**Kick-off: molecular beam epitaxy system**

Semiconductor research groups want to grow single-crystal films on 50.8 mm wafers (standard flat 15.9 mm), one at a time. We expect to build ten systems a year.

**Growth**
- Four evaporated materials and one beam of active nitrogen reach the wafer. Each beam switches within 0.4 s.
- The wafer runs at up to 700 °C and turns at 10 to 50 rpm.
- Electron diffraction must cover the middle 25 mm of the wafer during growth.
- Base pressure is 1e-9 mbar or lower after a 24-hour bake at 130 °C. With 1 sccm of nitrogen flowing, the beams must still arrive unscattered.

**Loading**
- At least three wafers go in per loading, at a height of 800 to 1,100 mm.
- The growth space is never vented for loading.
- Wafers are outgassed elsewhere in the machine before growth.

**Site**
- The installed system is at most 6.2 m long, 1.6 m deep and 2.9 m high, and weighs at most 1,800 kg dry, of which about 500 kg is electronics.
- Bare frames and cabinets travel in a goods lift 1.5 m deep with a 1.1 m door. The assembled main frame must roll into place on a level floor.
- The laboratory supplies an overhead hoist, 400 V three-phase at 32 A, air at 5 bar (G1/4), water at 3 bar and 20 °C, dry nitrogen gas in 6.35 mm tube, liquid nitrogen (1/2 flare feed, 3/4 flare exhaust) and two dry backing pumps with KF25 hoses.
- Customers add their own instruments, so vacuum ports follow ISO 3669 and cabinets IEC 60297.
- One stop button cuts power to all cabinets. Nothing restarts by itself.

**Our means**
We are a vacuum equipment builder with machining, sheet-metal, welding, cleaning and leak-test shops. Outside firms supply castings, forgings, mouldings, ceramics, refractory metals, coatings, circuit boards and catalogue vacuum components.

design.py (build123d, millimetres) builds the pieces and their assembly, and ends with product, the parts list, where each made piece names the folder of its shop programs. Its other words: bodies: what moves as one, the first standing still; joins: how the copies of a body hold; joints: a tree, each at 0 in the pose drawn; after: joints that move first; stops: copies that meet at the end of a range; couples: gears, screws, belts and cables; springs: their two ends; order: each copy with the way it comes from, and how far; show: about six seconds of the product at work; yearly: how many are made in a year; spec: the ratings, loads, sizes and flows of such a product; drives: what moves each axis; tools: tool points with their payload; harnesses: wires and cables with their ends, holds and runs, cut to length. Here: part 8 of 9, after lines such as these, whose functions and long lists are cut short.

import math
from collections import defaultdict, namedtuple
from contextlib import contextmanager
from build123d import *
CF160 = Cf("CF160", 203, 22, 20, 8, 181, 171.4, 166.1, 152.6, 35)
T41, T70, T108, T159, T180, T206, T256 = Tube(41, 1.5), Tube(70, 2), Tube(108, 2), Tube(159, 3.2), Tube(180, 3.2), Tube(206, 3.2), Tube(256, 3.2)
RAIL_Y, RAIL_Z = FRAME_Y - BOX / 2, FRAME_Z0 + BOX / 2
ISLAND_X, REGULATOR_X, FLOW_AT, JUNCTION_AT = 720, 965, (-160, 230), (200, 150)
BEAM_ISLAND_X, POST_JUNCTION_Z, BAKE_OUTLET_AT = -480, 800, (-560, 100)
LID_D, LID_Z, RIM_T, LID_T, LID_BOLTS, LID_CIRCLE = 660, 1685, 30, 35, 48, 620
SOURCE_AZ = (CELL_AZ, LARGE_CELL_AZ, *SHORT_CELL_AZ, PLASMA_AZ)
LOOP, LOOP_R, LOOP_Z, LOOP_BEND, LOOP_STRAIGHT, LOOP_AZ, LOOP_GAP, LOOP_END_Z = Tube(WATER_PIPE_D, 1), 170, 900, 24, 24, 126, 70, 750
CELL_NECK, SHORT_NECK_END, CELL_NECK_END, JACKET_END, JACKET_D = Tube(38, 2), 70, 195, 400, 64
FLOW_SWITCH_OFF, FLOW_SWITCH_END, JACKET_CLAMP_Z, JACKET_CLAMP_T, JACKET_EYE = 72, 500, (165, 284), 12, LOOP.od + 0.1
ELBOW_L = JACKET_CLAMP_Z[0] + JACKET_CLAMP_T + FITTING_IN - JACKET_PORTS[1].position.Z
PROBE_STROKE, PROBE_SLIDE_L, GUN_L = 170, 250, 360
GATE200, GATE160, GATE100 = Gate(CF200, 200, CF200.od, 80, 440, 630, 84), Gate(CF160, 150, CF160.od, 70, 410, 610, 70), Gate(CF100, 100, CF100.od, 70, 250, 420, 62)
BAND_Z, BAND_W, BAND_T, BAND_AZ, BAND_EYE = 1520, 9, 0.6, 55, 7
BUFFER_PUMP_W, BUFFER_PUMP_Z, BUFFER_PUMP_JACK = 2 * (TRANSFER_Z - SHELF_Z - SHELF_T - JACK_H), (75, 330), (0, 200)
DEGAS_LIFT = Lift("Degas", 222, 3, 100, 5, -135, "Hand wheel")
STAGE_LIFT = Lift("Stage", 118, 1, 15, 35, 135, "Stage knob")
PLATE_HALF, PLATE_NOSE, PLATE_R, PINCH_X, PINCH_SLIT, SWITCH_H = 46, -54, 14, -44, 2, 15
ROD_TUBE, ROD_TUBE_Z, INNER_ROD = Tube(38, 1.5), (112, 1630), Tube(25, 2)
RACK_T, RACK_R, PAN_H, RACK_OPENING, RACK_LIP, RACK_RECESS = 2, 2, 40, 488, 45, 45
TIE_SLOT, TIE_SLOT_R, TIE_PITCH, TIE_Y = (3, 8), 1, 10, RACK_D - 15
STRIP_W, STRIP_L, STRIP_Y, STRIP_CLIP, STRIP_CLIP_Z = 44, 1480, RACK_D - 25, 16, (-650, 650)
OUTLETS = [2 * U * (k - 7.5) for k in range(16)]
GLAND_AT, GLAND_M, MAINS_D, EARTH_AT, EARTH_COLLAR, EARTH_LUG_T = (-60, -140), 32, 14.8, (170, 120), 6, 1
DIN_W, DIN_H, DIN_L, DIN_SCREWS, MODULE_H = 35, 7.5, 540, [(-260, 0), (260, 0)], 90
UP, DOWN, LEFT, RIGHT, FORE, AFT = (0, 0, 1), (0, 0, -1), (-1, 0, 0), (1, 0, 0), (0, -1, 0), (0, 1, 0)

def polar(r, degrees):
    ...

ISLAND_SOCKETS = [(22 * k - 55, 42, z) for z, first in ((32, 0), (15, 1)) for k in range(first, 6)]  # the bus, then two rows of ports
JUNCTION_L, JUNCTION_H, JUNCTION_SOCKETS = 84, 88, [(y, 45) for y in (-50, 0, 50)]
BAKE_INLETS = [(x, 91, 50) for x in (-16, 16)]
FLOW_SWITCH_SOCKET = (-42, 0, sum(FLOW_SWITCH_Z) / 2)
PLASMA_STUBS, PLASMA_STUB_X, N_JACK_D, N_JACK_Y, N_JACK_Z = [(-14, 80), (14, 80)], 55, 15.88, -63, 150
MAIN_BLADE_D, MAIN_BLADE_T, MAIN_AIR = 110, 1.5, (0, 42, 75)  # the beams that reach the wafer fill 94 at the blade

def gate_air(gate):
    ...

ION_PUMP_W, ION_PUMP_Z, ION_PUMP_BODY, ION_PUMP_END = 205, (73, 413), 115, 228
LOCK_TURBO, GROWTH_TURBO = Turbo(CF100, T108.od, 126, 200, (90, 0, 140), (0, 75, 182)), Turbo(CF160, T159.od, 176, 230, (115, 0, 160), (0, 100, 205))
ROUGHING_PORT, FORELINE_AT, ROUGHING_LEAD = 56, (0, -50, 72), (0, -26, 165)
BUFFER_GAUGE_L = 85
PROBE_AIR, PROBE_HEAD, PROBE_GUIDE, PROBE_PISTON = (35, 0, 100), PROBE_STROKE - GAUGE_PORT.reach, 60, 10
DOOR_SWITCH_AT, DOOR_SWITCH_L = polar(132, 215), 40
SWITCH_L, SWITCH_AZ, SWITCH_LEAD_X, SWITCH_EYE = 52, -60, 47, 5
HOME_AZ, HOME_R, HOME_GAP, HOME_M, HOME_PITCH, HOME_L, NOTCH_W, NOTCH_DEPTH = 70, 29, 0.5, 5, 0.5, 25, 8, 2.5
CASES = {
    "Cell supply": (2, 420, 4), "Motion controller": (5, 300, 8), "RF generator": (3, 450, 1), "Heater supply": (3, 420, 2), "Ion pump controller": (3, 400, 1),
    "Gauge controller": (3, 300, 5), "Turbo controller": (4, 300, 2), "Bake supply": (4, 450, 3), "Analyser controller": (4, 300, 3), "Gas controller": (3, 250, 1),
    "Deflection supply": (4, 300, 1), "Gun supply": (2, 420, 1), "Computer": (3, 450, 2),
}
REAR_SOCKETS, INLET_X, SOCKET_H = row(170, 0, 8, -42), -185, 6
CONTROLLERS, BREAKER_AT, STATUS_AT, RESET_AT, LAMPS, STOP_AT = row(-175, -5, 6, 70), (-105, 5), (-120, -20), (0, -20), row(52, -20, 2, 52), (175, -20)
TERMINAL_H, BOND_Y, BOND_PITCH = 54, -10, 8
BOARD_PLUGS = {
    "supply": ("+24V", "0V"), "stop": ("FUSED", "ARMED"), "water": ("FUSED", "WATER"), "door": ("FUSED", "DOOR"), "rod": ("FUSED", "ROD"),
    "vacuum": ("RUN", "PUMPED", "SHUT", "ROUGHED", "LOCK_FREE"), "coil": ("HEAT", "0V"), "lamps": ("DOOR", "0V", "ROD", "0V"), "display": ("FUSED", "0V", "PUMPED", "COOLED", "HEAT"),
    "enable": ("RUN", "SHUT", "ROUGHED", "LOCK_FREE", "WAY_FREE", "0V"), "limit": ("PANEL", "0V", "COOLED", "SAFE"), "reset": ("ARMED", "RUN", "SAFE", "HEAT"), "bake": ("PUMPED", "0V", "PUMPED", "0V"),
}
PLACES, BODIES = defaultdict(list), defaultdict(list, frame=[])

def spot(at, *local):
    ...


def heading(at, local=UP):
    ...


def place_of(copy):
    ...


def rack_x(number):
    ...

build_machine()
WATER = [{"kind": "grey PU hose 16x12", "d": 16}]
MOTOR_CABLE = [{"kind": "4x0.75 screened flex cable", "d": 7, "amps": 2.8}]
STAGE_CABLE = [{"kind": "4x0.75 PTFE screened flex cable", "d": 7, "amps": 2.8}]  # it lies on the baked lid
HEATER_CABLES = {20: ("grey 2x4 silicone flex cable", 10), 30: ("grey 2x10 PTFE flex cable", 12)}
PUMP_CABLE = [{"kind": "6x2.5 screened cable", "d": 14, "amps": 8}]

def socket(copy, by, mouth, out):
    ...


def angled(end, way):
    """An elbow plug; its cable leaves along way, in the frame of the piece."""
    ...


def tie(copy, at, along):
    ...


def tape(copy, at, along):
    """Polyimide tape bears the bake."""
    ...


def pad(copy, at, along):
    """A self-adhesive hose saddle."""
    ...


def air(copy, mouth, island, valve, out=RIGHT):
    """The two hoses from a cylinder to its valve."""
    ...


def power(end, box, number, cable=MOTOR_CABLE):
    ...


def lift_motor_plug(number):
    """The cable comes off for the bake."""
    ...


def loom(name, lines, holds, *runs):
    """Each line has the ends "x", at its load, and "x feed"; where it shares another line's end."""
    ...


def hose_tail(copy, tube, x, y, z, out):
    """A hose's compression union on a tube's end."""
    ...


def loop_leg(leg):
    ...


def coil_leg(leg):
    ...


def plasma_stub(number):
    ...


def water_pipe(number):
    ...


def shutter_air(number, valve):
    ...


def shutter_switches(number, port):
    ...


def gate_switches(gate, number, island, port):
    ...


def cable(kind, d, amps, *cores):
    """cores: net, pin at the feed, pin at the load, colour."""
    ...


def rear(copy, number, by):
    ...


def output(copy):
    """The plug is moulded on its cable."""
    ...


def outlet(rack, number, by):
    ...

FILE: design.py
def box_inlet(box, number):
    """Elbow plugs keep the second box's cables down in its tray."""
    end = socket(f"Junction box-{box}", "M23 6", (0, JUNCTION_SOCKETS[number][0], JUNCTION_H), UP) | {"keyed": f"insert code {number + 1}"}
    return angled(end, (*polar(1, 150 - 15 * number), 0)) if box == 2 else end


def island_port(island, number):
    return socket(f"Valve island-{island}", "M8 4" if number else "M12 5", ISLAND_SOCKETS[number], AFT) | {"keyed": f"marker {number}"}


def tail(copy, by, z):
    return socket(copy, by, (0, 0, z), UP)


def limit_switch(number, island, port):
    """The upper switch of each lift is upside down."""
    upper = number % 2 == 0
    return socket(f"Limit switch-{number}", "lead", (SWITCH_LEAD_X, 0, SWITCH_H * upper), UP if upper else DOWN), island_port(island, port), SENSOR_CABLE


def switch_eye(number, bundle):
    return tie(f"Limit switch-{number}", (SWITCH_L + SWITCH_EYE + bundle / 2, 0, SWITCH_H / 2), UP)


def gripped(copy, z=0, along=DOWN):
    """A cleat or gland that closes round the bundle."""
    return {"by": copy, "at": spot(place_of(copy), 0, 0, z), "along": heading(place_of(copy), along)}


def entry_tie(rack, bridge, bundle, along):
    return tie(f"Rack pan-{2 * rack - 1}", (bridge * TIE_PITCH, TIE_Y, PAN_H + bundle / 2), along)


def interlock(plug, load, pins=None):
    """A cable from a plug of the interlock board, or from some of its pins."""
    pins, feed = pins or range(1, len(BOARD_PLUGS[plug]) + 1), {"board": "Interlock board-1", "ref": f"J{list(BOARD_PLUGS).index(plug) + 1}", "keyed": f"coding tab {plug}"}
    cores = [(BOARD_PLUGS[plug][pin - 1], pin, k + 1, ("brown", "blue", "black", "white", "grey", "pink")[k]) for k, pin in enumerate(pins)]
    return load, feed if pins[0] == 1 else f"{plug} 1 feed", cable(f"grey {len(cores)}x0.25 silicone cable", 4.2, 0.4, *cores)


def heating_zone(number, load, supply, channel, amps):
    """Power to a heater, its thermocouple to a controller, and that one's set value to the supply."""
    zone, controller = f"zone {number}", f"couple {number} feed"
    terminals = socket(f"Temperature controller-{number}", "pluggable 5.08 4", (0, 100, 0), AFT) | {"row": UP, "keyed": f"coding tab {number}"}
    heat, couple, value = ([(f"{net}{number}+", a, b, colour), (f"{net}{number}-", a + 1, b + 1, "white")] for net, a, b, colour in (("HEAT", 1, 1, "brown"), ("TC", 1, 3, "red"), ("SET", 3, 1, "black")))
    return {
        zone: (load, rear(supply, 2 * channel, "M23 4") | {"amps": 35, "mm2": 10}, cable(*HEATER_CABLES[amps], amps, *heat)),
        f"couple {number}": (zone, terminals, cable("grey 2x0.25 PTFE screened flex thermocouple cable", 4, 0.01, *couple)),
        f"value {number}": (rear(supply, 2 * channel + 1, "M12 4"), controller, cable("2x0.25 screened cable", 4.5, 0.02, *value)),
    }


def cut_out(number):
    """24 V and the cut-out chain enter a controller at 1 to 4 and leave it at 5 to 8. Its relay lies between 3 and 7; the other pairs are bridged."""
    plug = socket(f"Temperature controller-{number}", "pluggable 3.81 8", (0, 100, 34), AFT) | {"row": RIGHT, "keyed": f"coding tab {number}"}
    feed, first, chain = (interlock("limit", plug)[1], 1, "COOLED") if number == 1 else (f"limit {number - 1}", 5, f"LIMIT{number - 1}")
    pins = (1, 2, 3, 7 if number == len(CONTROLLERS) else 4)
    return plug, feed, cable("grey 4x0.5 cable", 5.7, 1, *zip(("PANEL", "0V", chain, "SAFE"), range(first, first + 4), pins, ("brown", "blue", "black", "white")))


def bake_zone(number, amps):
    return socket("Bake outlet-1", "M17 3", BAKE_INLETS[number], AFT) | {"keyed": f"insert code {number + 1}"}, rear("Bake supply-1", number, "M17 3"), cable("grey 3x1.5 silicone cable", 7.1, amps)


def cell_plug(number):
    return socket(f"Cell plug-{number}", "M23 4", (48, 0, 13), RIGHT) | {"drawn": f"Cell plug-{number}", "keyed": f"insert code {number}"}


def heater_tails(copy, az):
    return socket(copy, "lead", (*polar(15, az), 9), (*polar(1, az), 0))


SENSOR_CABLE, POSITION_CABLE = cable("grey 3x0.25 PTFE flex cable", 3.5, 0.1), cable("grey 4x0.14 PTFE flex cable", 3, 0.1)
BUS_CABLE, GAUGE_CABLE, PUMP_LEAD, DATA_CABLE = cable("5x0.5 screened cable", 6.5, 2), cable("grey 6x1 PTFE screened cable", 8, 3), cable("PTFE 10 kV coax", 7, 0.03), cable("Cat6", 6, 0.1)
SOURCE_LINES = {
    **heating_zone(1, cell_plug(1), "Cell supply-1", 0, 20),
    **heating_zone(2, cell_plug(2), "Cell supply-2", 0, 20),
    **heating_zone(3, cell_plug(3), "Cell supply-3", 0, 20),
    **heating_zone(4, cell_plug(4), "Cell supply-3", 1, 20),
    **heating_zone(5, heater_tails("Stage feedthrough-1", 100 - STAGE_LIFT.az), "Heater supply-1", 0, 30),
    **heating_zone(6, heater_tails("Degas feedthrough-1", 120 - DEGAS_LIFT.az), "Heater supply-2", 0, 30),
    "rf": (socket("Matching box-1", "mould", (0, N_JACK_Y, N_JACK_Z), FORE), output("RF generator-1"), cable("PTFE coax RG400", 5, 3.5)),  # ready-made, with N plugs
    **{key: (box_inlet(k // 2 + 1, k % 2), rear("Motion controller-1", k, "M23 6"), MOTOR_CABLE) for k, key in enumerate(("spin", "stage", "degas", "cassette"))},
    **{f"bus {k}": (island_port(k, 0), rear("Motion controller-1", 3 + k, "M12 5"), BUS_CABLE) for k in (1, 2)},
}
VACUUM_LINES = {
    "ion 1": (socket("Ion pump body-1", "push-pull 1", (-ION_PUMP_W / 2 - 50, 60, 300), LEFT), rear("Ion pump controller-1", 0, "push-pull 1"), PUMP_LEAD),
    "ion 2": (tail("Buffer ion pump-1", "push-pull 1", BUFFER_PUMP_Z[1] + 20), rear("Ion pump controller-2", 0, "push-pull 1"), PUMP_LEAD),
    "gauge": (socket("Ion gauge-1", "lead", (0, 19, 35), AFT), rear("Gauge controller-1", 0, "M17 6"), GAUGE_CABLE),
    "flux": (tail("Flux gauge slide-1", "M17 6", PROBE_SLIDE_L), rear("Gauge controller-1", 1, "M17 6"), GAUGE_CABLE),
    "lock": (socket("Lock gauge-1", "M12 5", (0, 21, 126), AFT), rear("Gauge controller-1", 2, "M12 5"), cable("grey 5x0.25 screened cable", 5, 0.1)),
    "buffer": (tail("Buffer gauge-1", "M12 5", BUFFER_GAUGE_L), rear("Gauge controller-1", 3, "M12 5"), cable("5x0.25 PTFE screened cable", 5, 0.1)),
    **{f"turbo {k}": (box_inlet(k, 2), rear("Turbo controller-1", k - 1, "M23 6"), PUMP_CABLE) for k in (1, 2)},
    "bake 1": bake_zone(0, 8),
    "bake 2": bake_zone(1, 4.4),
    "sublimator": (socket("Sublimation pump-1", "lead", (0, -21, 35), FORE), rear("Bake supply-2", 1, "SB50"), cable("2x16 silicone flex cable", 16, 50)),
    "water": interlock("water", angled(socket("Flow switch-1", "M12 4", FLOW_SWITCH_SOCKET, LEFT), AFT)),
    "door": interlock("door", tail("Door switch-1", "lead", DOOR_SWITCH_L)),
    "rod": interlock("rod", socket("Rod switch-1", "lead", (0, ROD_TUBE.od / 2 + 8, 5), AFT)),
    "enable": interlock("enable", rear("Motion controller-1", 6, "M12 8")),
    **{f"limit {k + 1}": cut_out(k + 1) for k in range(len(CONTROLLERS))},
}
INSTRUMENT_LINES = {
    "analyser": (tail("Gas analyser-1", "M17 6", 310), rear("Analyser controller-1", 0, "M17 6"), GAUGE_CABLE),
    "balance": (tail("Quartz balance slide-1", "BNC", PROBE_SLIDE_L), rear("Analyser controller-1", 1, "BNC"), cable("PTFE coax RG400", 5, 0.01)),
    "gas": (angled(tail("Flow controller-1", "M12 5", 125), LEFT), rear("Gas controller-1", 0, "M12 5"), cable("5x0.25 screened cable", 5, 0.2)),
    "gun": (socket("Diffraction gun-1", "lead", (15, 0, GUN_L - 12), RIGHT), output("Gun supply-1"), cable("3x0.5 silicone screened 30 kV cable", 11, 2)),
    "deflection": (socket("Diffraction gun-1", "M12 8", (40, 0, 110), RIGHT), rear("Deflection supply-1", 0, "M12 8"), cable("8x0.25 PTFE screened cable", 6.5, 1)),
    "readout": (rear("Analyser controller-1", 2, "RJ45"), rear("Computer-1", 0, "RJ45"), DATA_CABLE),
    "recipe": (rear("Motion controller-1", 7, "RJ45"), rear("Computer-1", 1, "RJ45"), DATA_CABLE),
}
PANEL_LINES = {
    **{f"lamps {k}": interlock("lamps", socket(f"Pilot lamp-{k}", "pluggable 3.81 2", (0, 45, 0), AFT), (2 * k - 1, 2 * k)) for k in (1, 2)},
    **{f"bake {k}": interlock("bake", rear(f"Bake supply-{k}", 2, "M12 4"), (2 * k - 1, 2 * k)) for k in (1, 2)},
    "stop": interlock("stop", socket("Stop button-1", "pluggable 3.81 4", (0, 45, 0), AFT) | {"keyed": "coding tab stop"}),
    "trip": (socket("Main breaker-1", "pluggable 3.81 2", (39, 70, 0), AFT), "stop", cable("grey 2x0.5 cable", 4.8, 0.2, ("TRIP+", 3, 1, "brown"), ("TRIP-", 4, 2, "blue"))),
    "reset": interlock("reset", socket("Reset button-1", "pluggable 3.81 4", (0, 45, 0), AFT) | {"keyed": "coding tab reset"}),
    "display": interlock("display", socket("Status display-1", "pluggable 3.81 5", (0, 40, 0), AFT)),
}
SUPPLY_LINE = {"supply": interlock("supply", socket("Control supply-1", "pluggable 5.08 2", (0, 34, 52), UP))}
PRESSURE_LINE = {"vacuum": interlock("vacuum", rear("Gauge controller-1", 4, "M12 5"))}
COIL_LINE = {"coil": interlock("coil", socket("Contactor-1", "pluggable 3.81 2", (0, 34, 52), UP))}
STAGE_SWITCHES = {f"end {k}": limit_switch(k, 1, k) for k in (1, 2)} | {"home": (tail("Home sensor-1", "lead", HOME_L), island_port(1, 3), SENSOR_CABLE)}
BUFFER_SWITCHES = {f"end {k}": limit_switch(k, 2, k - 2) for k in range(3, 7)} | {"vent": (tail("Vent valve-1", "lead", 125), island_port(2, 5), cable("3x0.25 cable", 4, 0.2))}
BUFFER_SWITCHES["roughing"] = socket("Roughing valve-1", "lead", ROUGHING_LEAD, FORE), island_port(2, 10), cable("4x0.25 cable", 4.5, 0.25)
PUMP_LINE = {"pump": power(socket("Growth turbopump-1", "M23 6", GROWTH_TURBO.socket, AFT) | {"after": "@rack 3"}, 1, 2, PUMP_CABLE)}
AIR_MAIN = [{"kind": "blue PU hose 8x6", "d": 8}]
AIR_INLET = {"main": (socket("Valve island-2", "fitting", (60, -35, 32), FORE), socket("Air regulator-1", "fitting", (-25, 0, 125), LEFT), AIR_MAIN)}
AIR_LINK = {"main": (socket("Valve island-1", "fitting", (-70, 0, 32), LEFT), socket("Valve island-2", "fitting", (-70, 0, 32), LEFT), AIR_MAIN)}


def clamps(copy, mouth, out, pitch):
    """A row of screw terminals along the piece's x."""
    return socket(copy, "ferrule", mouth, out) | {"row": heading(place_of(copy), RIGHT), "pitch": pitch}


def module_clamps(name, side, pitch):
    return clamps(f"{name}-1", (0, side * MODULE_H / 2, 36), (0, side, 0), pitch)


def earth_ring(stud, out):
    return socket(f"Earth stud-{stud}", "ring M6", (0, 0, EARTH_COLLAR), out) | {"row": heading(place_of(f"Earth stud-{stud}"))}


MAINS_ENDS = {
    "supply": {"by": "open", "at": [rack_x(2) - 130, 680, 107], "out": FORE},
    "cores": {"by": "strip", "at": spot(place_of("Mains gland-1"), 0, 0, -120), "along": FORE},
    "main in": clamps("Main breaker-1", (0, 70, -13), AFT, 18),
    "main out": clamps("Main breaker-1", (0, 70, 13), AFT, 18),
    "bank in": module_clamps("Breaker bank", 1, 17.5),
    "bank out": module_clamps("Breaker bank", -1, 17.5),
    "contactor in": module_clamps("Contactor", -1, 12),
    "contactor out": module_clamps("Contactor", 1, 12),
    "rail in": module_clamps("Terminal strip", 1, 12),
    "rail out": module_clamps("Terminal strip", -1, 6),
    "control": module_clamps("Control supply", -1, 8),
    "earth": earth_ring(4, AFT),
    "bond": clamps("Terminal strip-1", (0, BOND_Y, TERMINAL_H), UP, BOND_PITCH),
    "frame earth": earth_ring(1, RIGHT),
    "vessel earth": earth_ring(2, FORE),
    "rack 1 earth": earth_ring(3, AFT),
    "rack 3 earth": earth_ring(5, AFT),
    **{f"rack {k}": clamps(f"Power strip-{k}", (0, -RACK_T - STRIP_W / 2, -STRIP_L / 2), DOWN, 6) for k in (1, 2, 3)},
}
PHASES = list(enumerate(("brown", "black", "grey"), 1))
SWITCHED = {1: 3, 2: 1, 3: 1}  # for each phase, the rack that gets it through the contactor
FIRST_PHASE = ("Motion controller-1", "Bake supply-1", "Gun supply-1", "Gun supply-2")  # all that the racks have on L1
MAINS_CABLE = cable("5x6 cable", MAINS_D, 20, *[(f"L{k}", k, k, colour) for k, colour in PHASES], ("N", 4, 4, "blue"), ("PE", 5, 5, "green-yellow"))[0] | {"from": "supply", "to": "cores"}
MAINS_WIRES = [
    *[[f"L{k}", f"cores.{k}", f"main in.{k}", f"6 mm2 {colour}", 20] for k, colour in PHASES],
    *[[f"L{k}M", f"main out.{k}", f"bank in.{k}", f"6 mm2 {colour}", 20] for k, colour in PHASES],
    ["N", "cores.4", "main in.4", "6 mm2 blue", 20],
    ["NM", "main out.4", "rail in.1", "6 mm2 blue", 20],
    ["PE", "cores.5", "rail in.2", "6 mm2 green-yellow"],
    ["PE", "rail in.3", "earth.1", "6 mm2 green-yellow"],
    *[["PE", f"bond.{k}", f"{what} earth.1", "6 mm2 green-yellow"] for k, what in enumerate(("rack 1", "rack 3", "frame", "vessel"), 1)],
    *[[f"L{k}Q", f"bank out.{3 * SWITCHED[k] + k - 2}", f"contactor in.{k}", f"4 mm2 {colour}", 14] for k, colour in PHASES],
    *[[f"L{k}R{SWITCHED[k]}", f"contactor out.{k}", f"rack {SWITCHED[k]}.{k}", f"4 mm2 {colour}", 14] for k, colour in PHASES],
    *[[f"L{k}R{rack}", f"bank out.{3 * rack + k - 2}", f"rack {rack}.{k}", f"2.5 mm2 {colour}", 10] for rack in (1, 2, 3) for k, colour in PHASES if rack != SWITCHED[k] and (rack, k) != (2, 1)],
    ["L1R2", "bank out.5", "rack 2.1", "4 mm2 brown", 13],  # the bake
    *[["NM", f"rail out.{rack + 1}", f"rack {rack}.4", "2.5 mm2 blue", 10] for rack in (1, 3)],
    ["NM", "rail out.3", "rack 2.4", "4 mm2 blue", 13],
    *[["PE", f"rail out.{rack + 5}", f"rack {rack}.5", "2.5 mm2 green-yellow"] for rack in (1, 2, 3)],
    ["L1C", "bank out.1", "control.1", "1 mm2 brown", 0.5],
    ["NM", "rail out.1", "control.2", "1 mm2 blue", 0.5],
    ["PE", "rail out.5", "control.3", "1 mm2 green-yellow"],
]


def mains(name, holds, *runs):
    """Those of the mains wires whose ends lie on these runs."""
    ends = {key: end for key, end in MAINS_ENDS.items() if any(key in (run["via"] if "via" in run else run) for run in runs)}
    wires = [wire for wire in MAINS_WIRES if wire[1].partition(".")[0] in ends]
    return {"name": name, "ends": ends, "holds": holds, "runs": list(runs), "wires": wires, "cables": [MAINS_CABLE] * ("supply" in ends)}


def cords():
    """Each instrument's cord, to the nearest free outlet of its phase; the outlets run L1, L2, L3 from the bottom."""
    free = {rack: list(range(len(OUTLETS))) for rack in (1, 2, 3)}
    for piece, (_, depth, _) in CASES.items():
        for number, place in enumerate(PLACES[piece], 1):
            rack = min(free, key=lambda k: abs(rack_x(k) - place.position.X))
            by, kind = ("C19", cable("3x2.5 cable", 8.5, 13)) if piece == "Bake supply" else ("C13", cable("3x1 cable", 6.5, 8))
            inlet = socket(f"{piece}-{number}", by, (INLET_X, depth + SOCKET_H, 0), AFT)
            free[rack].sort(key=lambda k: ((k % 3 == 0) == (inlet["on"] in FIRST_PHASE), -math.dist(outlet(rack, k, by)["at"], inlet["at"])))
            feed = outlet(rack, free[rack].pop(), by)
            yield loom(f"{piece} {number} cord", {"inlet": (inlet, feed, kind)}, {}, ["inlet", round(math.dist(feed["at"], inlet["at"]) - 50, -1), "inlet feed"])


def held(by, copy, at, along):
    """A tie, tape or adhesive saddle at a point of the machine."""
    return ({"tie": copy} if by == "tie" else {"by": by, "on": copy}) | {"at": at, "along": along}


def branch(at, along):
    return {"at": at, "along": along}


def covered(cover, *run):
    return {"via": list(run), "cover": cover}


CABLING = [
    loom("Growth pump cable", PUMP_LINE, {}, ["pump feed", 970, [-340, 145, 1025], [-445, 210, 1105], [-555, 235, 1210], [-680, 320, 1290], [-750, 440, 1365], "pump"]) | {"after": "Junction box-1"},
    loom(
        "Source cables",
        SOURCE_LINES,
        {
            "top": branch([-2168, 20, 1620], [0.5, 0.8, -0.3]),
            "r1": held("glue", "Rack side-1", [-2092, 380, 1480], DOWN),
            "r2": gripped("Upper cleat-1"),
            "r3": gripped("Lower cleat-1"),
            "out": entry_tie(1, 12, 44, AFT),
            "floor": branch([-900, 720, 22], RIGHT),
            "cross": held("glue", "Cross rail-1", [-352, 300, 228], FORE),
            "post": held("glue", "Centre post-1", [-352, 58, 480], UP),
            "sump": held("tape", "Sump wall-1", [-76, 208, 820], [0.94, 0.34, 0]),
            "jacket": tape("Cell jacket-1", (JACKET_D / 2 + 8, 0, 200), UP),
            "front": held("tape", "Sump wall-1", [-174, -122, 820], [0.57, -0.82, 0]),
            "s1": held("tape", "Growth shell-1", [-239, 149, 1000], UP),
            "s2": held("tape", "Growth shell-1", [-49, 277, 1560], UP),
            "rim": held("tape", "Growth lid-1", [-87, 324, 1690], UP),
            "eye": switch_eye(2, 16.5),
            "rail": held("glue", "Growth rail-2", [-250, 461, 150], RIGHT),
            "service": held("glue", "Service rail-1", [480, 459, 150], RIGHT),
            "slim": held("glue", "Slim post-1", [836, 443, 620], UP),
            "degas wall": tie("Cable band-1", (T206.od / 2 + BAND_EYE + 8.5, 0, 0), UP),
        },
        covered("ties", "couple 1 feed", 460, [-2440, -95, 1630], [-2295, -55, 1635], "top"),
        covered("ties", "couple 2 feed", 395, [-2390, -100, 1630], [-2270, -50, 1635], "top"),
        covered("ties", "couple 3 feed", 335, [-2345, -105, 1630], [-2250, -50, 1635], "top"),
        covered("ties", "couple 4 feed", 280, [-2260, -80, 1630], "top"),
        covered("ties", "couple 5 feed", 240, [-2225, -80, 1630], "top"),
        ["couple 6 feed", 220, [-2190, -80, 1630], "top"],
        covered("ties", "top", 425, [-2130, 150, 1590], [-2110, 285, 1565], "r1"),
        covered("ties", "r1", 640, [-2105, 380, 1325], [-2105, 380, 1165], [-2100, 380, 1010], "r2"),
        covered("ties", "r2", 535, [-2115, 365, 720], [-2120, 340, 590], [-2115, 315, 460], "r3"),
        covered("ties", "r3", 390, [-2145, 340, 220], [-2210, 425, 155], "out"),
        covered("ties", "out", 1450, [-2115, 640, 40], [-1915, 635, 20], [-1710, 620, 20], [-1505, 625, 20], [-1300, 645, 20], [-1100, 685, 20], "floor"),
        covered("ties", "floor", 820, [-750, 670, 20], [-615, 585, 35], [-500, 520, 130], [-405, 450, 235], "cross"),
        covered("ties", "cross", 390, [-365, 180, 270], [-365, 95, 360], "post"),
        ["r1", 310, [-2135, 330, 1415], [-2200, 255, 1395], "value 1"],
        ["r1", 370, [-2135, 335, 1380], [-2200, 265, 1305], "value 2"],
        ["r1", 470, [-2135, 335, 1340], [-2195, 270, 1215], "value 3"],
        ["r1", 510, [-2135, 350, 1370], [-2205, 305, 1275], [-2275, 255, 1185], "value 4"],
        ["r2", 375, [-2140, 335, 745], [-2200, 265, 665], "value 5"],
        ["r2", 520, [-2125, 350, 730], [-2170, 305, 620], [-2210, 255, 510], "value 6"],
        ["zone 1 feed", 620, [-2175, 290, 1290], [-2145, 330, 1145], [-2120, 360, 1000], "r2"],
        ["zone 2 feed", 495, [-2180, 280, 1190], [-2145, 325, 1080], [-2115, 360, 970], "r2"],
        ["zone 3 feed", 380, [-2170, 290, 1065], [-2125, 350, 965], "r2"],
        ["zone 4 feed", 415, [-2230, 295, 1065], [-2150, 350, 970], "r2"],
        ["spin feed", 385, [-2175, 190, 960], [-2130, 310, 935], "r2"],
        ["stage feed", 400, [-2205, 195, 960], [-2145, 310, 940], "r2"],
        ["degas feed", 445, [-2235, 200, 970], [-2160, 305, 975], [-2115, 365, 930], "r2"],
        ["cassette feed", 455, [-2265, 200, 960], [-2170, 310, 940], "r2"],
        ["bus 1 feed", 490, [-2320, 155, 965], [-2240, 245, 955], [-2155, 325, 930], "r2"],
        ["bus 2 feed", 620, [-2355, 180, 965], [-2270, 320, 985], [-2160, 400, 970], "r2"],
        ["zone 5 feed", 355, [-2170, 270, 545], [-2125, 295, 440], "r3"],
        ["zone 6 feed", 210, [-2150, 270, 410], "r3"],
        ["rf feed", 535, [-2175, 260, 700], [-2150, 280, 580], [-2120, 290, 455], "r3"],
        ["post", 435, [-395, 115, 600], [-420, 210, 700], "spin"],
        ["post", 435, [-380, 110, 605], [-385, 210, 705], "stage"],
        ["post", 530, [-385, 60, 605], [-440, 65, 725], [-500, 70, 840], "bus 1"],
        ["post", 515, [-325, 85, 600], [-270, 150, 695], [-210, 235, 765], "zone 3"],
        ["post", 500, [-385, 50, 595], [-400, -20, 695], [-345, -110, 760], "zone 4"],
        covered("ties", "post", 515, [-330, 70, 600], [-265, 110, 705], [-185, 165, 785], "sump"),
        ["post", 510, [-340, 55, 605], [-295, 55, 720], [-235, -15, 805], "front"],
        ["post", 565, [-360, 80, 615], [-340, 130, 745], [-280, 150, 870], "s1"],
        ["sump", 730, [65, 220, 825], [200, 175, 830], [325, 100, 810], [395, -5, 755], "zone 1"],
        ["sump", 520, [55, 235, 830], [200, 185, 835], [310, 180, 845], "jacket", 365, [430, 250, 620], [430, 250, 530], "zone 2"],
        ["front", 345, [-190, -220, 835], [-235, -330, 840], "rf"],
        ["s1", 640, [-225, 190, 1150], [-190, 225, 1290], [-150, 250, 1410], "s2"],
        ["s2", 155, [-70, 310, 1620], "rim"],
        ["rim", 505, [-85, 290, 1810], [-55, 210, 1915], [-20, 140, 2020], "eye"],
        ["eye", 375, [-30, 175, 2200], [-45, 165, 2270], [-30, 100, 2270], "zone 5"],
        covered("ties", "floor", 755, [-755, 685, 10], [-625, 620, 10], [-490, 550, 15], [-370, 495, 80], "rail"),
        ["rail", 675, [-120, 480, 170], [-30, 430, 225], [10, 300, 245], [90, 170, 252], "degas"],
        ["rail", 640, [-110, 480, 165], [-10, 440, 222], [45, 330, 245], [115, 235, 252], "cassette"],
        ["rail", 740, [-105, 475, 145], [40, 475, 140], [190, 475, 140], [335, 475, 145], "service"],
        ["service", 270, [590, 520, 175], "bus 2"],
        ["service", 690, [610, 475, 180], [725, 480, 255], [815, 480, 355], [840, 465, 485], "slim"],
        ["slim", 1070, [830, 465, 775], [810, 465, 930], [795, 420, 1075], [785, 320, 1200], [750, 210, 1300], [715, 130, 1400], "degas wall"],
        ["degas wall", 740, [650, 155, 1730], [600, 115, 1880], [595, 95, 2045], "zone 6"],
    ),
    loom(
        "Vacuum cables",
        VACUUM_LINES,
        {
            "r1": held("glue", "Rack side-3", [-1518, 380, 1080], DOWN),
            "r2": held("glue", "Rack side-3", [-1520, 330, 400], DOWN),
            "out": entry_tie(2, 12, 42, AFT),
            "in": entry_tie(1, 3, 9, FORE),
            "low wall": held("glue", "Rack side-2", [-2650, 330, 450], UP),
            "high wall": held("glue", "Rack side-2", [-2650, 330, 1450], UP),
            "board": branch([-1588, 340, 800], DOWN),
            "floor": branch([-1080, 670, 25], RIGHT),
            "corner": held("glue", "Corner post-2", [-770, 463, 450], UP),
            "head": held("glue", "Corner post-2", [-770, 463, 950], UP),
            "well": held("tape", "Well shell-1", [-645, 182, 1420], UP),
            "keel": held("tape", "Well shell-1", [-590, 0, 1229], FORE),
            "rail": held("glue", "Growth rail-2", [-600, 462, 188], RIGHT),
            "brace": held("glue", "Growth rail-2", [-660, 410, 218], FORE),
            "cross": held("glue", "Cross rail-1", [-315, 270, 222], FORE),
            "post": held("glue", "Centre post-1", [-315, 52, 520], UP),
            "s1": held("tape", "Growth shell-1", [-97, 266, 885], [0.94, 0.34, 0]),
            "s2": held("tape", "Growth shell-1", [197, 198, 1080], UP),
            "service": held("glue", "Service rail-1", [20, 459, 188], RIGHT),
            "deck": held("glue", "Growth rail-2", [-70, 432, 217], RIGHT),
            "far": held("glue", "Service rail-1", [880, 459, 188], RIGHT),
            "slim": held("glue", "Slim post-2", [1060, 444, 600], UP),
            "shelf": held("glue", "Slim post-2", [1050, 443, 950], UP),
            "hub": held("tape", "Buffer rod tube-1", [1130, 81, 1370], [0.3, 0.17, 0.94]),
        },
        ["ion 1 feed", 650, [-1600, 250, 1535], [-1565, 305, 1385], [-1535, 350, 1235], "r1"],
        ["ion 2 feed", 570, [-1600, 270, 1435], [-1560, 345, 1340], [-1530, 385, 1215], "r1"],
        ["gauge feed", 480, [-1590, 200, 1315], [-1545, 315, 1215], "r1"],
        ["flux feed", 490, [-1635, 170, 1335], [-1590, 260, 1265], [-1545, 340, 1185], "r1"],
        ["lock feed", 510, [-1665, 155, 1325], [-1610, 240, 1255], [-1555, 325, 1180], "r1"],
        ["buffer feed", 540, [-1700, 155, 1330], [-1630, 240, 1260], [-1560, 325, 1185], "r1"],
        ["turbo 1 feed", 400, [-1595, 200, 1210], [-1550, 320, 1185], "r1"],
        ["turbo 2 feed", 420, [-1630, 205, 1215], [-1560, 320, 1185], "r1"],
        covered("ties", "r1", 695, [-1535, 375, 945], [-1540, 360, 810], [-1540, 345, 670], [-1535, 335, 535], "r2"),
        covered("ties", "r2", 430, [-1560, 350, 270], [-1630, 415, 165], "out"),
        covered("ties", "out", 680, [-1600, 640, 95], [-1470, 655, 75], [-1335, 640, 70], [-1200, 635, 60], "floor"),
        ["out", 810, [-1765, 595, 30], [-1920, 600, 5], [-2080, 600, 5], [-2235, 600, 20], "in"],
        ["water feed", 155, [-1600, 320, 870], "board"],
        ["door feed", 150, [-1590, 320, 870], "board"],
        ["rod feed", 150, [-1585, 320, 870], "board"],
        ["enable feed", 155, [-1575, 320, 870], "board"],
        ["limit 1 feed", 220, [-1580, 320, 925], "board"],
        ["in", 590, [-2400, 420, 150], [-2570, 350, 260], "low wall", 1005, "high wall", 630, [-2630, 250, 1610], [-2560, -40, 1665], "limit 1"],
        *[[f"limit {k}", 150, f"limit {k + 1}"] for k in range(1, len(CONTROLLERS))],
        ["bake 1 feed", 270, [-1570, 295, 515], "r2"],
        ["bake 2 feed", 295, [-1620, 280, 550], [-1560, 310, 485], "r2"],
        covered("ties", "board", 415, [-1570, 335, 665], [-1540, 335, 535], "r2"),
        ["sublimator feed", 365, [-1660, 310, 170], [-1665, 425, 140], "out"],
        ["in", 1050, [-2355, 430, 225], [-2375, 365, 385], [-2395, 300, 540], [-2415, 240, 700], [-2435, 170, 860], "enable"],
        ["floor", 615, [-950, 630, 80], [-865, 565, 185], [-800, 500, 310], "corner"],
        ["floor", 640, [-920, 660, 30], [-760, 610, 100], [-670, 520, 195], "brace"],
        *[["brace", length, f"bake {k}"] for k, length in enumerate((200, 220), 1)],
        ["corner", 510, [-770, 480, 575], [-770, 480, 700], [-770, 480, 825], "head"],
        ["head", 610, [-715, 455, 1085], [-675, 365, 1195], [-655, 255, 1295], "well"],
        ["head", 685, [-725, 470, 1075], [-660, 390, 1160], [-630, 265, 1200], [-605, 135, 1220], "keel"],
        ["well", 690, [-650, 175, 1555], [-670, 150, 1685], [-700, 125, 1815], [-735, 90, 1945], "ion 1"],
        ["keel", 750, [-565, -135, 1275], [-545, -235, 1380], [-540, -370, 1435], [-510, -515, 1435], "sublimator"],
        ["keel", 685, [-515, -90, 1185], [-385, -115, 1205], [-315, -160, 1305], [-280, -200, 1430], "gauge"],
        covered("ties", "floor", 1000, [-920, 635, 15], [-765, 580, 30], [-630, 525, 105], [-505, 480, 200], [-380, 405, 270], "cross"),
        covered("ties", "floor", 580, [-945, 630, 25], [-825, 560, 60], [-725, 495, 135], "rail"),
        covered("ties", "cross", 415, [-325, 150, 275], [-325, 80, 390], "post"),
        ["post", 630, [-300, 110, 600], [-290, 250, 680], [-288, 275, 770], "turbo 1"],
        ["post", 535, [-300, 65, 650], [-260, 130, 755], [-205, 215, 840], "s1"],
        ["s1", 430, [40, 300, 905], [155, 260, 970], "s2"],
        ["s1", 660, [40, 305, 890], [220, 360, 880], [420, 400, 850], "water"],
        ["s2", 655, [235, 250, 1225], [330, 340, 1315], [435, 455, 1340], "flux"],
        covered("ties", "rail", 635, [-445, 475, 165], [-290, 480, 160], [-135, 480, 170], "service"),
        ["rail", 545, [-330, 475, 195], "deck", 375, [70, 390, 235], [150, 290, 262], "turbo 2"],
        covered("ties", "service", 880, [160, 475, 165], [305, 490, 150], [450, 490, 140], [595, 485, 150], [735, 475, 175], "far"),
        covered("ties", "far", 505, [985, 475, 245], [1040, 475, 355], [1060, 460, 475], "slim"),
        ["slim", 650, [1110, 435, 745], [1200, 310, 780], [1310, 195, 795], "lock"],
        ["slim", 740, [995, 400, 710], [940, 275, 765], [890, 140, 795], [855, 5, 830], "door"],
        ["slim", 360, [1060, 455, 715], [1055, 455, 835], "shelf"],
        ["shelf", 570, [1040, 500, 1075], [1020, 600, 1175], [995, 685, 1280], "ion 2"],
        ["shelf", 700, [1040, 460, 1100], [1015, 355, 1185], [1040, 205, 1240], [1100, 115, 1290], "hub", 350, [1185, 110, 1445], [1280, 115, 1420], "rod"],
        ["shelf", 935, [950, 370, 1050], [850, 315, 1170], [750, 340, 1380], [680, 360, 1580], "buffer"],
    ),
    loom(
        "Instrument cables",
        INSTRUMENT_LINES,
        {
            "r1": held("glue", "Rack side-5", [-933, 330, 650], DOWN),
            "out": entry_tie(3, 12, 22, AFT),
            "in": entry_tie(1, -2, 8, FORE),
            "tray": held("glue", "Growth rail-2", [-400, 410, 221], FORE),
            "post": held("glue", "Centre post-1", [-386, 25, 560], UP),
            "s1": held("tape", "Growth shell-1", [-216, 182, 1080], UP),
            "s2": held("tape", "Growth shell-1", [-69, 274, 1130], UP),
        },
        ["analyser feed", 760, [-1025, 170, 1215], [-1010, 230, 1080], [-990, 270, 935], [-960, 310, 795], "r1"],
        ["balance feed", 765, [-1060, 135, 1200], [-1030, 190, 1065], [-1005, 245, 930], [-970, 295, 790], "r1"],
        ["gas feed", 635, [-1020, 115, 1050], [-1000, 195, 920], [-970, 275, 790], "r1"],
        ["gun feed", 325, [-1000, 280, 780], "r1"],
        ["deflection feed", 485, [-1020, 150, 940], [-995, 225, 850], [-960, 295, 760], "r1"],
        ["readout", 800, [-1095, 135, 1210], [-1055, 195, 1070], [-1015, 250, 935], [-970, 300, 795], "r1"],
        ["r1", 555, [-965, 320, 520], [-995, 295, 385], [-1020, 265, 255], "readout feed"],
        covered("ties", "r1", 650, [-970, 340, 495], [-1025, 370, 345], [-1065, 420, 200], "out"),
        ["recipe feed", 375, [-1080, 300, 150], [-1085, 420, 125], "out"],
        ["out", 1450, [-1225, 610, 15], [-1430, 605, 5], [-1635, 600, 5], [-1840, 605, 5], [-2045, 610, 5], [-2245, 615, 15], "in"],
        covered("ties", "out", 945, [-1000, 655, 85], [-855, 655, 45], [-700, 620, 45], [-555, 585, 75], [-430, 535, 155], "tray"),
        ["in", 1070, [-2400, 430, 195], [-2415, 370, 335], [-2430, 320, 475], [-2450, 265, 615], [-2465, 215, 755], [-2480, 150, 890], "recipe"],
        ["tray", 335, [-370, 305, 262], [-270, 235, 285], "gas"],
        covered("ties", "tray", 565, [-415, 275, 255], [-420, 160, 330], [-405, 70, 430], "post"),
        ["post", 630, [-420, 90, 690], [-360, 155, 815], [-270, 175, 940], "s1"],
        ["s1", 765, [-245, 260, 1200], [-290, 380, 1275], [-340, 505, 1340], [-370, 625, 1430], "analyser"],
        ["s1", 620, [-235, 255, 1180], [-265, 385, 1240], [-290, 520, 1280], "balance"],
        ["post", 835, [-430, 90, 700], [-395, 185, 825], [-310, 260, 945], [-180, 305, 1035], "s2"],
        ["s2", 565, [-45, 340, 1215], [-5, 470, 1230], [45, 610, 1230], "gun"],
        ["s2", 280, [-15, 355, 1205], "deflection"],
    ),

    loom(
        "Panel wiring",
        PANEL_LINES,
        {
            "board": branch([-1658, 330, 820], DOWN),
            "side": held("glue", "Rack side-3", [-1509, 60, 420], FORE),
        },
        ["lamps 1 feed", 125, [-1655, 310, 875], "board"],
        ["stop feed", 130, [-1645, 310, 880], "board"],
        ["display feed", 130, [-1670, 310, 880], "board"],
        ["reset feed", 205, [-1635, 320, 930], "board"],
        ["bake 1 feed", 200, [-1650, 320, 930], "board"],
        covered("ties", "board", 530, [-1630, 285, 700], [-1585, 225, 595], [-1540, 155, 490], "side"),
        ["board", 315, [-1690, 300, 660], "bake 1"],
        ["board", 720, [-1700, 320, 600], [-1710, 300, 280], "bake 2"],
        ["side", 460, [-1585, -40, 415], [-1690, -110, 405], [-1765, -170, 395], "reset"],
        ["side", 415, [-1580, -50, 410], [-1685, -135, 400], "lamps 1"],
        ["side", 375, [-1565, -45, 410], [-1645, -140, 400], "lamps 2"],
        ["side", 330, [-1540, -45, 410], [-1585, -140, 400], "stop"],
        ["side", 535, [-1590, -35, 415], [-1710, -95, 405], [-1825, -155, 395], "display"],
        ["board", 745, [-1650, 290, 725], [-1650, 150, 705], [-1750, -60, 700], [-1850, -140, 770], "trip"],
    ),
    loom("Pressure interlock lead", PRESSURE_LINE, {}, ["vacuum feed", 555, [-1675, 280, 1060], [-1715, 215, 1175], [-1760, 145, 1290], "vacuum"]),
    loom("Control supply lead", SUPPLY_LINE, {}, ["supply feed", 100, [-1700, 300, 960], "supply"]),
    loom("Contactor coil lead", COIL_LINE, {}, ["coil feed", 170, [-1720, 315, 965], "coil"]),
    loom(
        "Stage end switches",
        STAGE_SWITCHES,
        {
            "s1": held("tape", "Growth shell-1", [-247, 131, 1130], UP),
            "s2": held("tape", "Growth shell-1", [-181, 216, 1540], UP),
            "rim": held("tape", "Growth lid-1", [-202, 269, 1690], UP),
            "neck": held("tape", "Manipulator flange-1", [-37, 99, 1800], UP),
            "switch": switch_eye(1, 7.5),
        },
        ["end 1 feed", 385, [-415, 95, 955], [-315, 115, 1030], "s1"],
        ["end 2 feed", 370, [-400, 95, 955], [-305, 115, 1030], "s1"],
        ["home feed", 350, [-385, 95, 955], [-295, 115, 1030], "s1"],
        covered("grey braid", "s1", 435, [-235, 165, 1245], [-205, 210, 1400], "s2"),  # glass braid keeps them off the baked wall
        covered("grey braid", "s2", 165, [-190, 245, 1615], "rim", 315, [-165, 230, 1740], [-80, 140, 1745], "neck"),
        ["neck", 195, [-20, 105, 1895], "end 1"],
        ["neck", 205, [-25, 110, 1900], "switch"],
        ["switch", 110, [-10, 110, 2050], "end 2"],
        ["switch", 460, [20, 135, 2090], [45, 135, 2210], [35, 85, 2270], "home"],
    ),
    loom(
        "Buffer end switches",
        BUFFER_SWITCHES,
        {
            "slim": held("glue", "Slim post-1", [880, 405, 480], UP),
            "tunnel": held("tape", "Tunnel-1", [800, 95, 1385], UP),
            "degas": held("tape", "Degas shell-1", [568, 69, 1660], UP),
            "t3": switch_eye(3, 4),
            "t5": switch_eye(5, 4),
        },
        ["end 3 feed", 400, [780, 520, 290], [865, 465, 370], "slim"],
        ["end 4 feed", 380, [795, 515, 295], [870, 465, 375], "slim"],
        ["end 5 feed", 365, [805, 520, 300], [865, 480, 380], "slim"],
        ["end 6 feed", 350, [815, 515, 305], [875, 460, 385], "slim"],
        ["vent feed", 335, [825, 515, 310], [880, 460, 390], "slim"],
        ["roughing feed", 345, [825, 520, 300], [880, 465, 385], "slim"],
        ["slim", 280, [915, 440, 560], [965, 490, 630], "roughing"],
        ["slim", 500, [920, 320, 535], [960, 205, 540], [980, 85, 560], "vent"],
        covered("ties", "slim", 980, [890, 365, 635], [875, 315, 785], [865, 255, 935], [855, 200, 1090], [840, 140, 1240], "tunnel"),
        ["tunnel", 395, [720, 110, 1475], [620, 120, 1560], "degas"],
        ["tunnel", 595, [845, 100, 1525], [865, 90, 1665], [870, 40, 1805], "end 5"],
        ["tunnel", 600, [845, 100, 1525], [865, 90, 1670], [870, 40, 1810], "t5"],
        ["degas", 340, [530, 75, 1760], [535, 30, 1860], "end 3"],
        ["degas", 345, [530, 75, 1760], [530, 30, 1865], "t3"],
        ["t3", 170, [545, -5, 2055], "end 4"],
        ["t5", 590, [855, -5, 2095], [850, -5, 2240], [860, -10, 2390], "end 6"],
    ),
    loom("Air inlet", AIR_INLET, {}, ["main feed", 240, [855, 350, 295], "main"]),
    loom(
        "Air link",
        AIR_LINK,
        {
            "rail": held("glue", "Service rail-1", [300, 365, 190], LEFT),
            "cross": held("glue", "Cross rail-1", [-290, 200, 190], FORE),
            "post": held("glue", "Centre post-1", [-380, -10, 620], UP),
        },
        ["main feed", 380, [540, 360, 220], [420, 345, 195], "rail"],
        ["rail", 665, [155, 300, 215], [-5, 280, 230], [-170, 285, 205], "cross"],
        ["cross", 540, [-315, 105, 265], [-375, 65, 380], [-400, 45, 505], "post"],
        ["post", 530, [-420, 20, 740], [-495, 50, 840], [-565, 75, 945], "main"],
    ),
    mains(
        "Mains inlet",
        {
            "gland": gripped("Mains gland-1", 10),
            "entry": entry_tie(2, -13, 18, FORE),
            "front": branch([-1868, 90, 1000], UP),
            "top": branch([-1948, 275, 1130], DOWN),
        },
        ["supply", 140, "entry"],
        ["entry", 870, [-1900, 425, 180], [-1860, 390, 315], [-1820, 380, 450], [-1785, 375, 590], [-1745, 340, 720], "gland"],
        ["gland", 135, [-1730, 160, 790], "cores"],
        covered("sleeve", "cores", 375, [-1775, -15, 790], [-1845, -115, 785], "main in"),
        covered("sleeve", "cores", 310, [-1775, 50, 845], [-1835, 70, 915], "front"),
        covered("sleeve", "main out", 395, [-1885, -105, 845], [-1875, 10, 905], "front"),
        covered("sleeve", "front", 315, [-1885, 130, 1090], [-1915, 205, 1155], "top"),
        covered("sleeve", "top", 170, [-1920, 265, 1055], "bank in"),
        covered("sleeve", "top", 170, [-1980, 265, 1055], "rail in"),
        covered("sleeve", "top", 100, [-1955, 245, 1095], "earth"),
    ),
    mains(
        "Rack feeders",
        {
            "foot": branch([-1908, 290, 740], DOWN),
            "out": entry_tie(2, -6, 26, AFT),
            "in 1": entry_tie(1, -8, 18, FORE),
            "in 3": entry_tie(3, -8, 18, FORE),
        },
        covered("sleeve", "bank out", 150, [-1900, 270, 810], "foot"),
        covered("sleeve", "contactor in", 215, [-1845, 270, 810], "foot"),
        covered("sleeve", "contactor out", 370, [-1845, 305, 970], [-1885, 305, 860], "foot"),
        covered("sleeve", "rail out", 195, [-1960, 270, 810], "foot"),
        covered("sleeve", "control", 255, [-1820, 270, 810], "foot"),
        covered("conduit 12", "foot", 790, [-1915, 310, 600], [-1930, 345, 460], [-1945, 380, 325], [-1960, 410, 195], [-1985, 470, 115], "rack 2"),
        covered("conduit 20", "foot", 715, [-1900, 315, 600], [-1885, 355, 465], [-1875, 400, 335], [-1860, 440, 200], "out"),
        covered("conduit 12", "out", 750, [-1955, 615, 110], [-2080, 615, 30], [-2225, 625, 10], [-2360, 615, 50], "in 1"),
        covered("conduit 12", "out", 690, [-1760, 605, 60], [-1635, 590, 20], [-1500, 595, 15], [-1370, 600, 60], "in 3"),
        covered("conduit 12", "in 1", 300, [-2510, 455, 112], [-2590, 500, 125], "rack 1"),
        covered("conduit 12", "in 3", 300, [-1350, 455, 112], [-1430, 500, 125], "rack 3"),
    ),
    mains(
        "Earth bonding",
        {
            "wall": held("glue", "Rack side-4", [-2067, 330, 700], DOWN),
            "out": entry_tie(2, 0, 14, AFT),
            "in 1": entry_tie(1, 0, 8, FORE),
            "in 3": entry_tie(3, 0, 8, FORE),
            "post": held("glue", "Corner post-2", [-816, 425, 360], UP),
            "top": held("glue", "Corner post-2", [-814, 435, 980], UP),
        },
        covered("ties", "bond", 285, [-2030, 340, 880], "wall"),
        covered("ties", "wall", 900, [-2040, 300, 450], [-1900, 280, 200], [-1800, 400, 115], "out"),
        ["out", 735, [-1850, 620, 60], [-2080, 580, 10], [-2320, 610, 60], "in 1", 100, "rack 1 earth"],
        ["out", 745, [-1740, 620, 60], [-1500, 570, 10], [-1260, 610, 60], "in 3", 100, "rack 3 earth"],
        covered("ties", "out", 1670, [-1760, 650, 50], [-1500, 790, 10], [-1000, 800, 10], [-830, 760, 60], [-800, 600, 130], [-812, 480, 230], "post"),
        ["post", 135, "frame earth"],
        ["post", 645, [-818, 434, 650], "top"],
        ["top", 610, [-795, 410, 1130], [-680, 220, 1170], "vessel earth"],
    ),
]
HARNESSES = [
    loom(
        "Rear shutter air",
        {
            "s1": shutter_air(1, 6), "s2": shutter_air(2, 7), "flux": air("Flux gauge slide-1", PROBE_AIR, 1, 8),
            "reeds 1": shutter_switches(1, 4), "reeds 2": shutter_switches(2, 5), "reeds 3": shutter_switches(3, 10),
        },
        {"t2": tape("Shutter actuator-2", (26, 0, 135), AFT), "t3": tape("Shutter actuator-3", (27, 0, 135), AFT), "ports": branch([-435, 150, 915], FORE)},
        ["s1", 470, [440, -70, 1075], [490, 60, 1075], "t2"],
        ["t2", 785, [250, 420, 1130], [0, 480, 1130], "t3"],
        ["s2", 750, [320, 270, 1085], [20, 440, 1110], "t3"],
        ["flux", 590, [190, 400, 1190], [0, 470, 1150], "t3"],
        *[["t3", 375, [-380, 290, 1080], key + " feed"] for key in ("s1", "s2", "flux")],
        ["reeds 1", 440, [455, -70, 1105], [490, 60, 1115], "t2"],
        ["reeds 2", 740, [335, 285, 1105], [20, 450, 1130], "t3"],
        ["reeds 3", 160, [-205, 390, 1115], [-185, 425, 1125], "t3"],
        ["t3", 450, [-350, 320, 1070], [-420, 240, 945], "ports"],
        *[["ports", length, f"reeds {k} feed"] for k, length in enumerate((120, 120, 135), 1)],
    ),
    loom(
        "Quartz balance air",
        {"slide": air("Quartz balance slide-1", PROBE_AIR, 1, 1)},
        {"pump": tape("Growth turbopump-1", (GROWTH_TURBO.neck / 2 + 4.5, 0, 65), AFT)},
        ["slide", 370, [-250, 385, 1250], [-380, 385, 1310], "pump", 510, [-580, 360, 1260], [-540, 260, 1080], "slide feed"],
    ),
    loom("Shutter 3 air", {"s3": shutter_air(3, 9)}, {}, ["s3", 355, [-260, 330, 1070], [-390, 240, 1048], "s3 feed"]),
    loom("Shutter 4 air", {"s4": shutter_air(4, 3)}, {}, ["s4", 630, [-400, -180, 1090], [-480, -90, 1135], [-500, 170, 1130], [-500, 215, 1085], "s4 feed"]),
    loom(
        "Shutter 5 air",
        {"s5": shutter_air(5, 2), "reeds 4": shutter_switches(4, 7), "reeds 5": shutter_switches(5, 8)},
        {"t4": tape("Shutter actuator-4", (26, 0, 135), AFT), "ports": branch([BEAM_ISLAND_X, -20, 935], AFT)},
        ["s5", 415, [-160, -400, 1085], [-300, -350, 1120], "t4", 600, [-510, -60, 1145], [-515, 170, 1135], [-515, 215, 1085], "s5 feed"],
        ["reeds 5", 410, [-165, -420, 1110], [-305, -360, 1130], "t4"],
        ["reeds 4", 160, [-370, -240, 1115], [-370, -280, 1125], "t4"],
        ["t4", 345, [-455, -140, 1060], [-475, -90, 960], "ports"],
        *[["ports", 105, f"reeds {k} feed"] for k in (4, 5)],
    ),
    loom(
        "Turbo gate air",
        {"gate": air("Gate body CF160-1", gate_air(GATE160), 1, 4), "reeds": gate_switches(GATE160, 1, 1, 9), "ion reeds": gate_switches(GATE160, 2, 1, 6)},
        {key: tape(f"Gate body CF160-{k}", (CF160.od / 2 + off, 250, GATE160.face / 2), AFT) for key, k, off in (("case", 1, 5), ("ion case", 2, 2))},
        ["ion reeds", 255, [-600, -430, 1705], "ion case", 615, [-605, -60, 1705], [-605, 150, 1740], [-600, 260, 1740], "case"],
        ["case", 930, [-595, 285, 1280], [-600, 200, 1120], [-560, 130, 940], [-520, 70, 930], "ion reeds feed"],
        ["gate", 245, [-610, 285, 1790], "case", 735, [-590, 285, 1280], [-510, 255, 1090], "gate feed"],
        ["reeds", 275, [-620, 285, 1810], "case", 1030, [-590, 285, 1280], [-490, 280, 1050], [-450, 200, 930], [-447, 90, 905], "reeds feed"],
    ),
    loom("Ion pump gate air", {"gate": air("Gate body CF160-2", gate_air(GATE160), 1, 0)}, {}, ["gate", 1285, [-620, -400, 1700], [-630, 0, 1620], [-630, 200, 1480], [-590, 225, 1100], "gate feed"]),
    loom("Main shutter air", {"vane": air("Main shutter actuator-1", MAIN_AIR, 1, 5, AFT)}, {}, ["vane", 1440, [130, 150, 1735], [-240, 240, 1730], [-330, 230, 1550], [-370, 215, 1120], "vane feed"]),
    loom(
        "Buffer air",
        {
            "transfer": air("Gate body CF200-1", gate_air(GATE200), 2, 3),
            "lock": air("Gate body CF200-2", gate_air(GATE200), 2, 4),
            "ion": air("Gate body CF160-3", gate_air(GATE160), 2, 5),
            "turbo": air("Gate body CF100-1", gate_air(GATE100), 2, 6),
            "transfer reeds": gate_switches(GATE200, 1, 2, 6),
            "lock reeds": gate_switches(GATE200, 2, 2, 7),
            "ion reeds": gate_switches(GATE160, 3, 2, 8),
            "turbo reeds": gate_switches(GATE100, 1, 2, 9),
        },
        {"ports": branch([ISLAND_X, 560, 290], UP), "fan": branch([ISLAND_X, RAIL_Y, 450], UP), "t1": tie("Slim post-1", (0, 35, 800), UP), "t2": tie("Slim post-2", (0, 34, 940), UP)},
        *[[key + " feed", 125, "fan"] for key in ("transfer", "lock", "ion", "turbo")],
        covered("grey sleeve", "fan", 630, [720, 425, 720], [790, 455, 900], "t1"),
        covered("grey sleeve", "t1", 310, [950, 445, 1080], "t2"),
        ["t1", 1135, [740, 400, 1260], [560, 290, 1420], [450, 190, 1750], "transfer"],
        ["t2", 620, [1110, 455, 1200], [1300, 300, 1180], "lock"],
        ["t2", 575, [1120, 455, 1220], [1250, 380, 1290], [1370, 300, 1400], "ion"],
        ["t2", 430, [1120, 450, 1195], [1200, 270, 1050], "turbo"],
        *[[key + " reeds feed", 125, "ports"] for key in ("transfer", "lock", "ion", "turbo")],
        covered("grey sleeve", "ports", 240, [720, 485, 370], "fan"),
        ["t1", 1150, [740, 400, 1270], [560, 290, 1440], [450, 180, 1780], "transfer reeds"],
        ["t2", 640, [1110, 455, 1200], [1320, 300, 1190], "lock reeds"],
        ["t2", 590, [1120, 455, 1225], [1265, 380, 1300], [1395, 310, 1400], "ion reeds"],
        ["t2", 465, [1120, 450, 1195], [1225, 270, 1050], "turbo reeds"],
    ),
    loom(
        "Stage motor cables",
        {"lift": power(lift_motor_plug(1), 1, 1, STAGE_CABLE), "spin": power(socket("Spin motor-1", "lead", (21.15, 0, -32), RIGHT), 1, 0, STAGE_CABLE)},
        {"t0": tie("Lift gearbox-1", (32, 0, 32), UP), "t1": tape("Turbo tube-1", (0, -T159.od / 2 - 7, 205), RIGHT), "lid": tape("Growth lid-1", (-240, 195, LID_T + 4), (-0.9, 0.4, 0))},
        ["lift", 750, [-60, 150, 1860], [-260, 260, 1740], "t1", 560, "lift feed"],
        ["spin", 335, [-135, 60, 2085], "t0", 290, [-140, 135, 1810], "lid", 420, [-360, 225, 1670], "t1"],
        ["t1", 550, "spin feed"],
    ),
    loom(
        "Buffer motor cables",
        {"degas": power(lift_motor_plug(2), 2, 0), "cassette": power(lift_motor_plug(3), 2, 1)},
        {"t1": tie("Slim post-1", (-32, 0, 900), UP), "fan": branch([480, 160, 260], [0.7, 0.3, 0.65])},
        ["degas", 1130, [520, -20, 1860], [545, 90, 1790], [650, 160, 1720], [730, 170, 1590], [790, 220, 1450], [790, 340, 1260], "t1"],
        ["cassette", 935, [835, -20, 1765], [825, 170, 1600], [790, 340, 1260], "t1"],
        ["t1", 1020, [755, 360, 720], [680, 280, 510], "fan"],
        *[["fan", 215, key + " feed"] for key in ("degas", "cassette")],
    ),
    loom("Lock pump cable", {"pump": power(socket("Turbopump-1", "M23 6", LOCK_TURBO.socket, AFT), 2, 2, PUMP_CABLE)}, {}, ["pump", 1045, [750, 420, 800], [670, 320, 505], [530, 250, 340], "pump feed"]),
    loom(
        "Water supply",
        {"coil": (coil_leg(0), water_pipe(1), WATER)},
        {"t1": pad("Slim post-1", (-8, -33.2, 350), UP), "t2": pad("Slim post-1", (-8, -33.2, 750), UP)},
        ["coil", 615, [690, 220, 1380], [780, 290, 1170], "t2", 402, "t1", 740, [870, 345, 290], [1035, 335, 220], [1130, 290, 205], "coil feed"],
    ),
    loom(
        "Loop water",
        {"loop": (loop_leg(1), coil_leg(1), WATER)},
        {"t1": pad("Joint bar-1", (0, 200, 48.2), AFT), "t2": pad("Buffer tray-1", (560, 310, 11.2), RIGHT), "t3": pad("Slim post-1", (-33.2, -12, 450), UP)},
        ["loop", 630, [-110, 100, 580], [-10, 100, 380], "t1", 610, [150, 300, 200], "t2", 675, [740, 320, 230], [800, 370, 450], "t3", 1040, [770, 360, 950], [640, 260, 1300], [618, 220, 1490], "loop feed"],
    ),
    loom("Plasma water", {"source": (plasma_stub(0), loop_leg(0), WATER)}, {}, ["source", 720, [-66, -193, 732], [-55, -20, 620], [-50, 120, 620], "source feed"]),
    loom(
        "Water link",
        {"source": (plasma_stub(1), hose_tail("Jacket elbow-1", LOOP, FLOW_SWITCH_OFF, 0, ELBOW_L, UP), WATER)},
        {"t1": pad("Tapped joint bar-1", (-5, 240, 48.2), AFT), "t2": pad("Buffer tray-1", (400, 340, 11.2), RIGHT)},
        ["source", 935, [-35, -200, 725], [-30, -40, 480], [-50, 100, 270], "t1", 500, [125, 340, 220], "t2", 635, [580, 370, 280], [590, 415, 470], "source feed"],
    ),
    loom(
        "Water return",
        {"tail": (hose_tail("Flow switch-1", LOOP, 0, 0, FLOW_SWITCH_END, UP), water_pipe(2), WATER)},
        {"t1": pad("Buffer tray-1", (860, 275, 11.2), RIGHT)},
        ["tail", 590, [715, 330, 440], [740, 280, 250], "t1", 385, [1040, 275, 235], "tail feed"],
    ),
]

SHUTTERS = [f"shutter {number + 1}" for number in range(len(SOURCE_AZ))]

product = {
    "name": "Molecular beam epitaxy system",
    "yearly": 10,
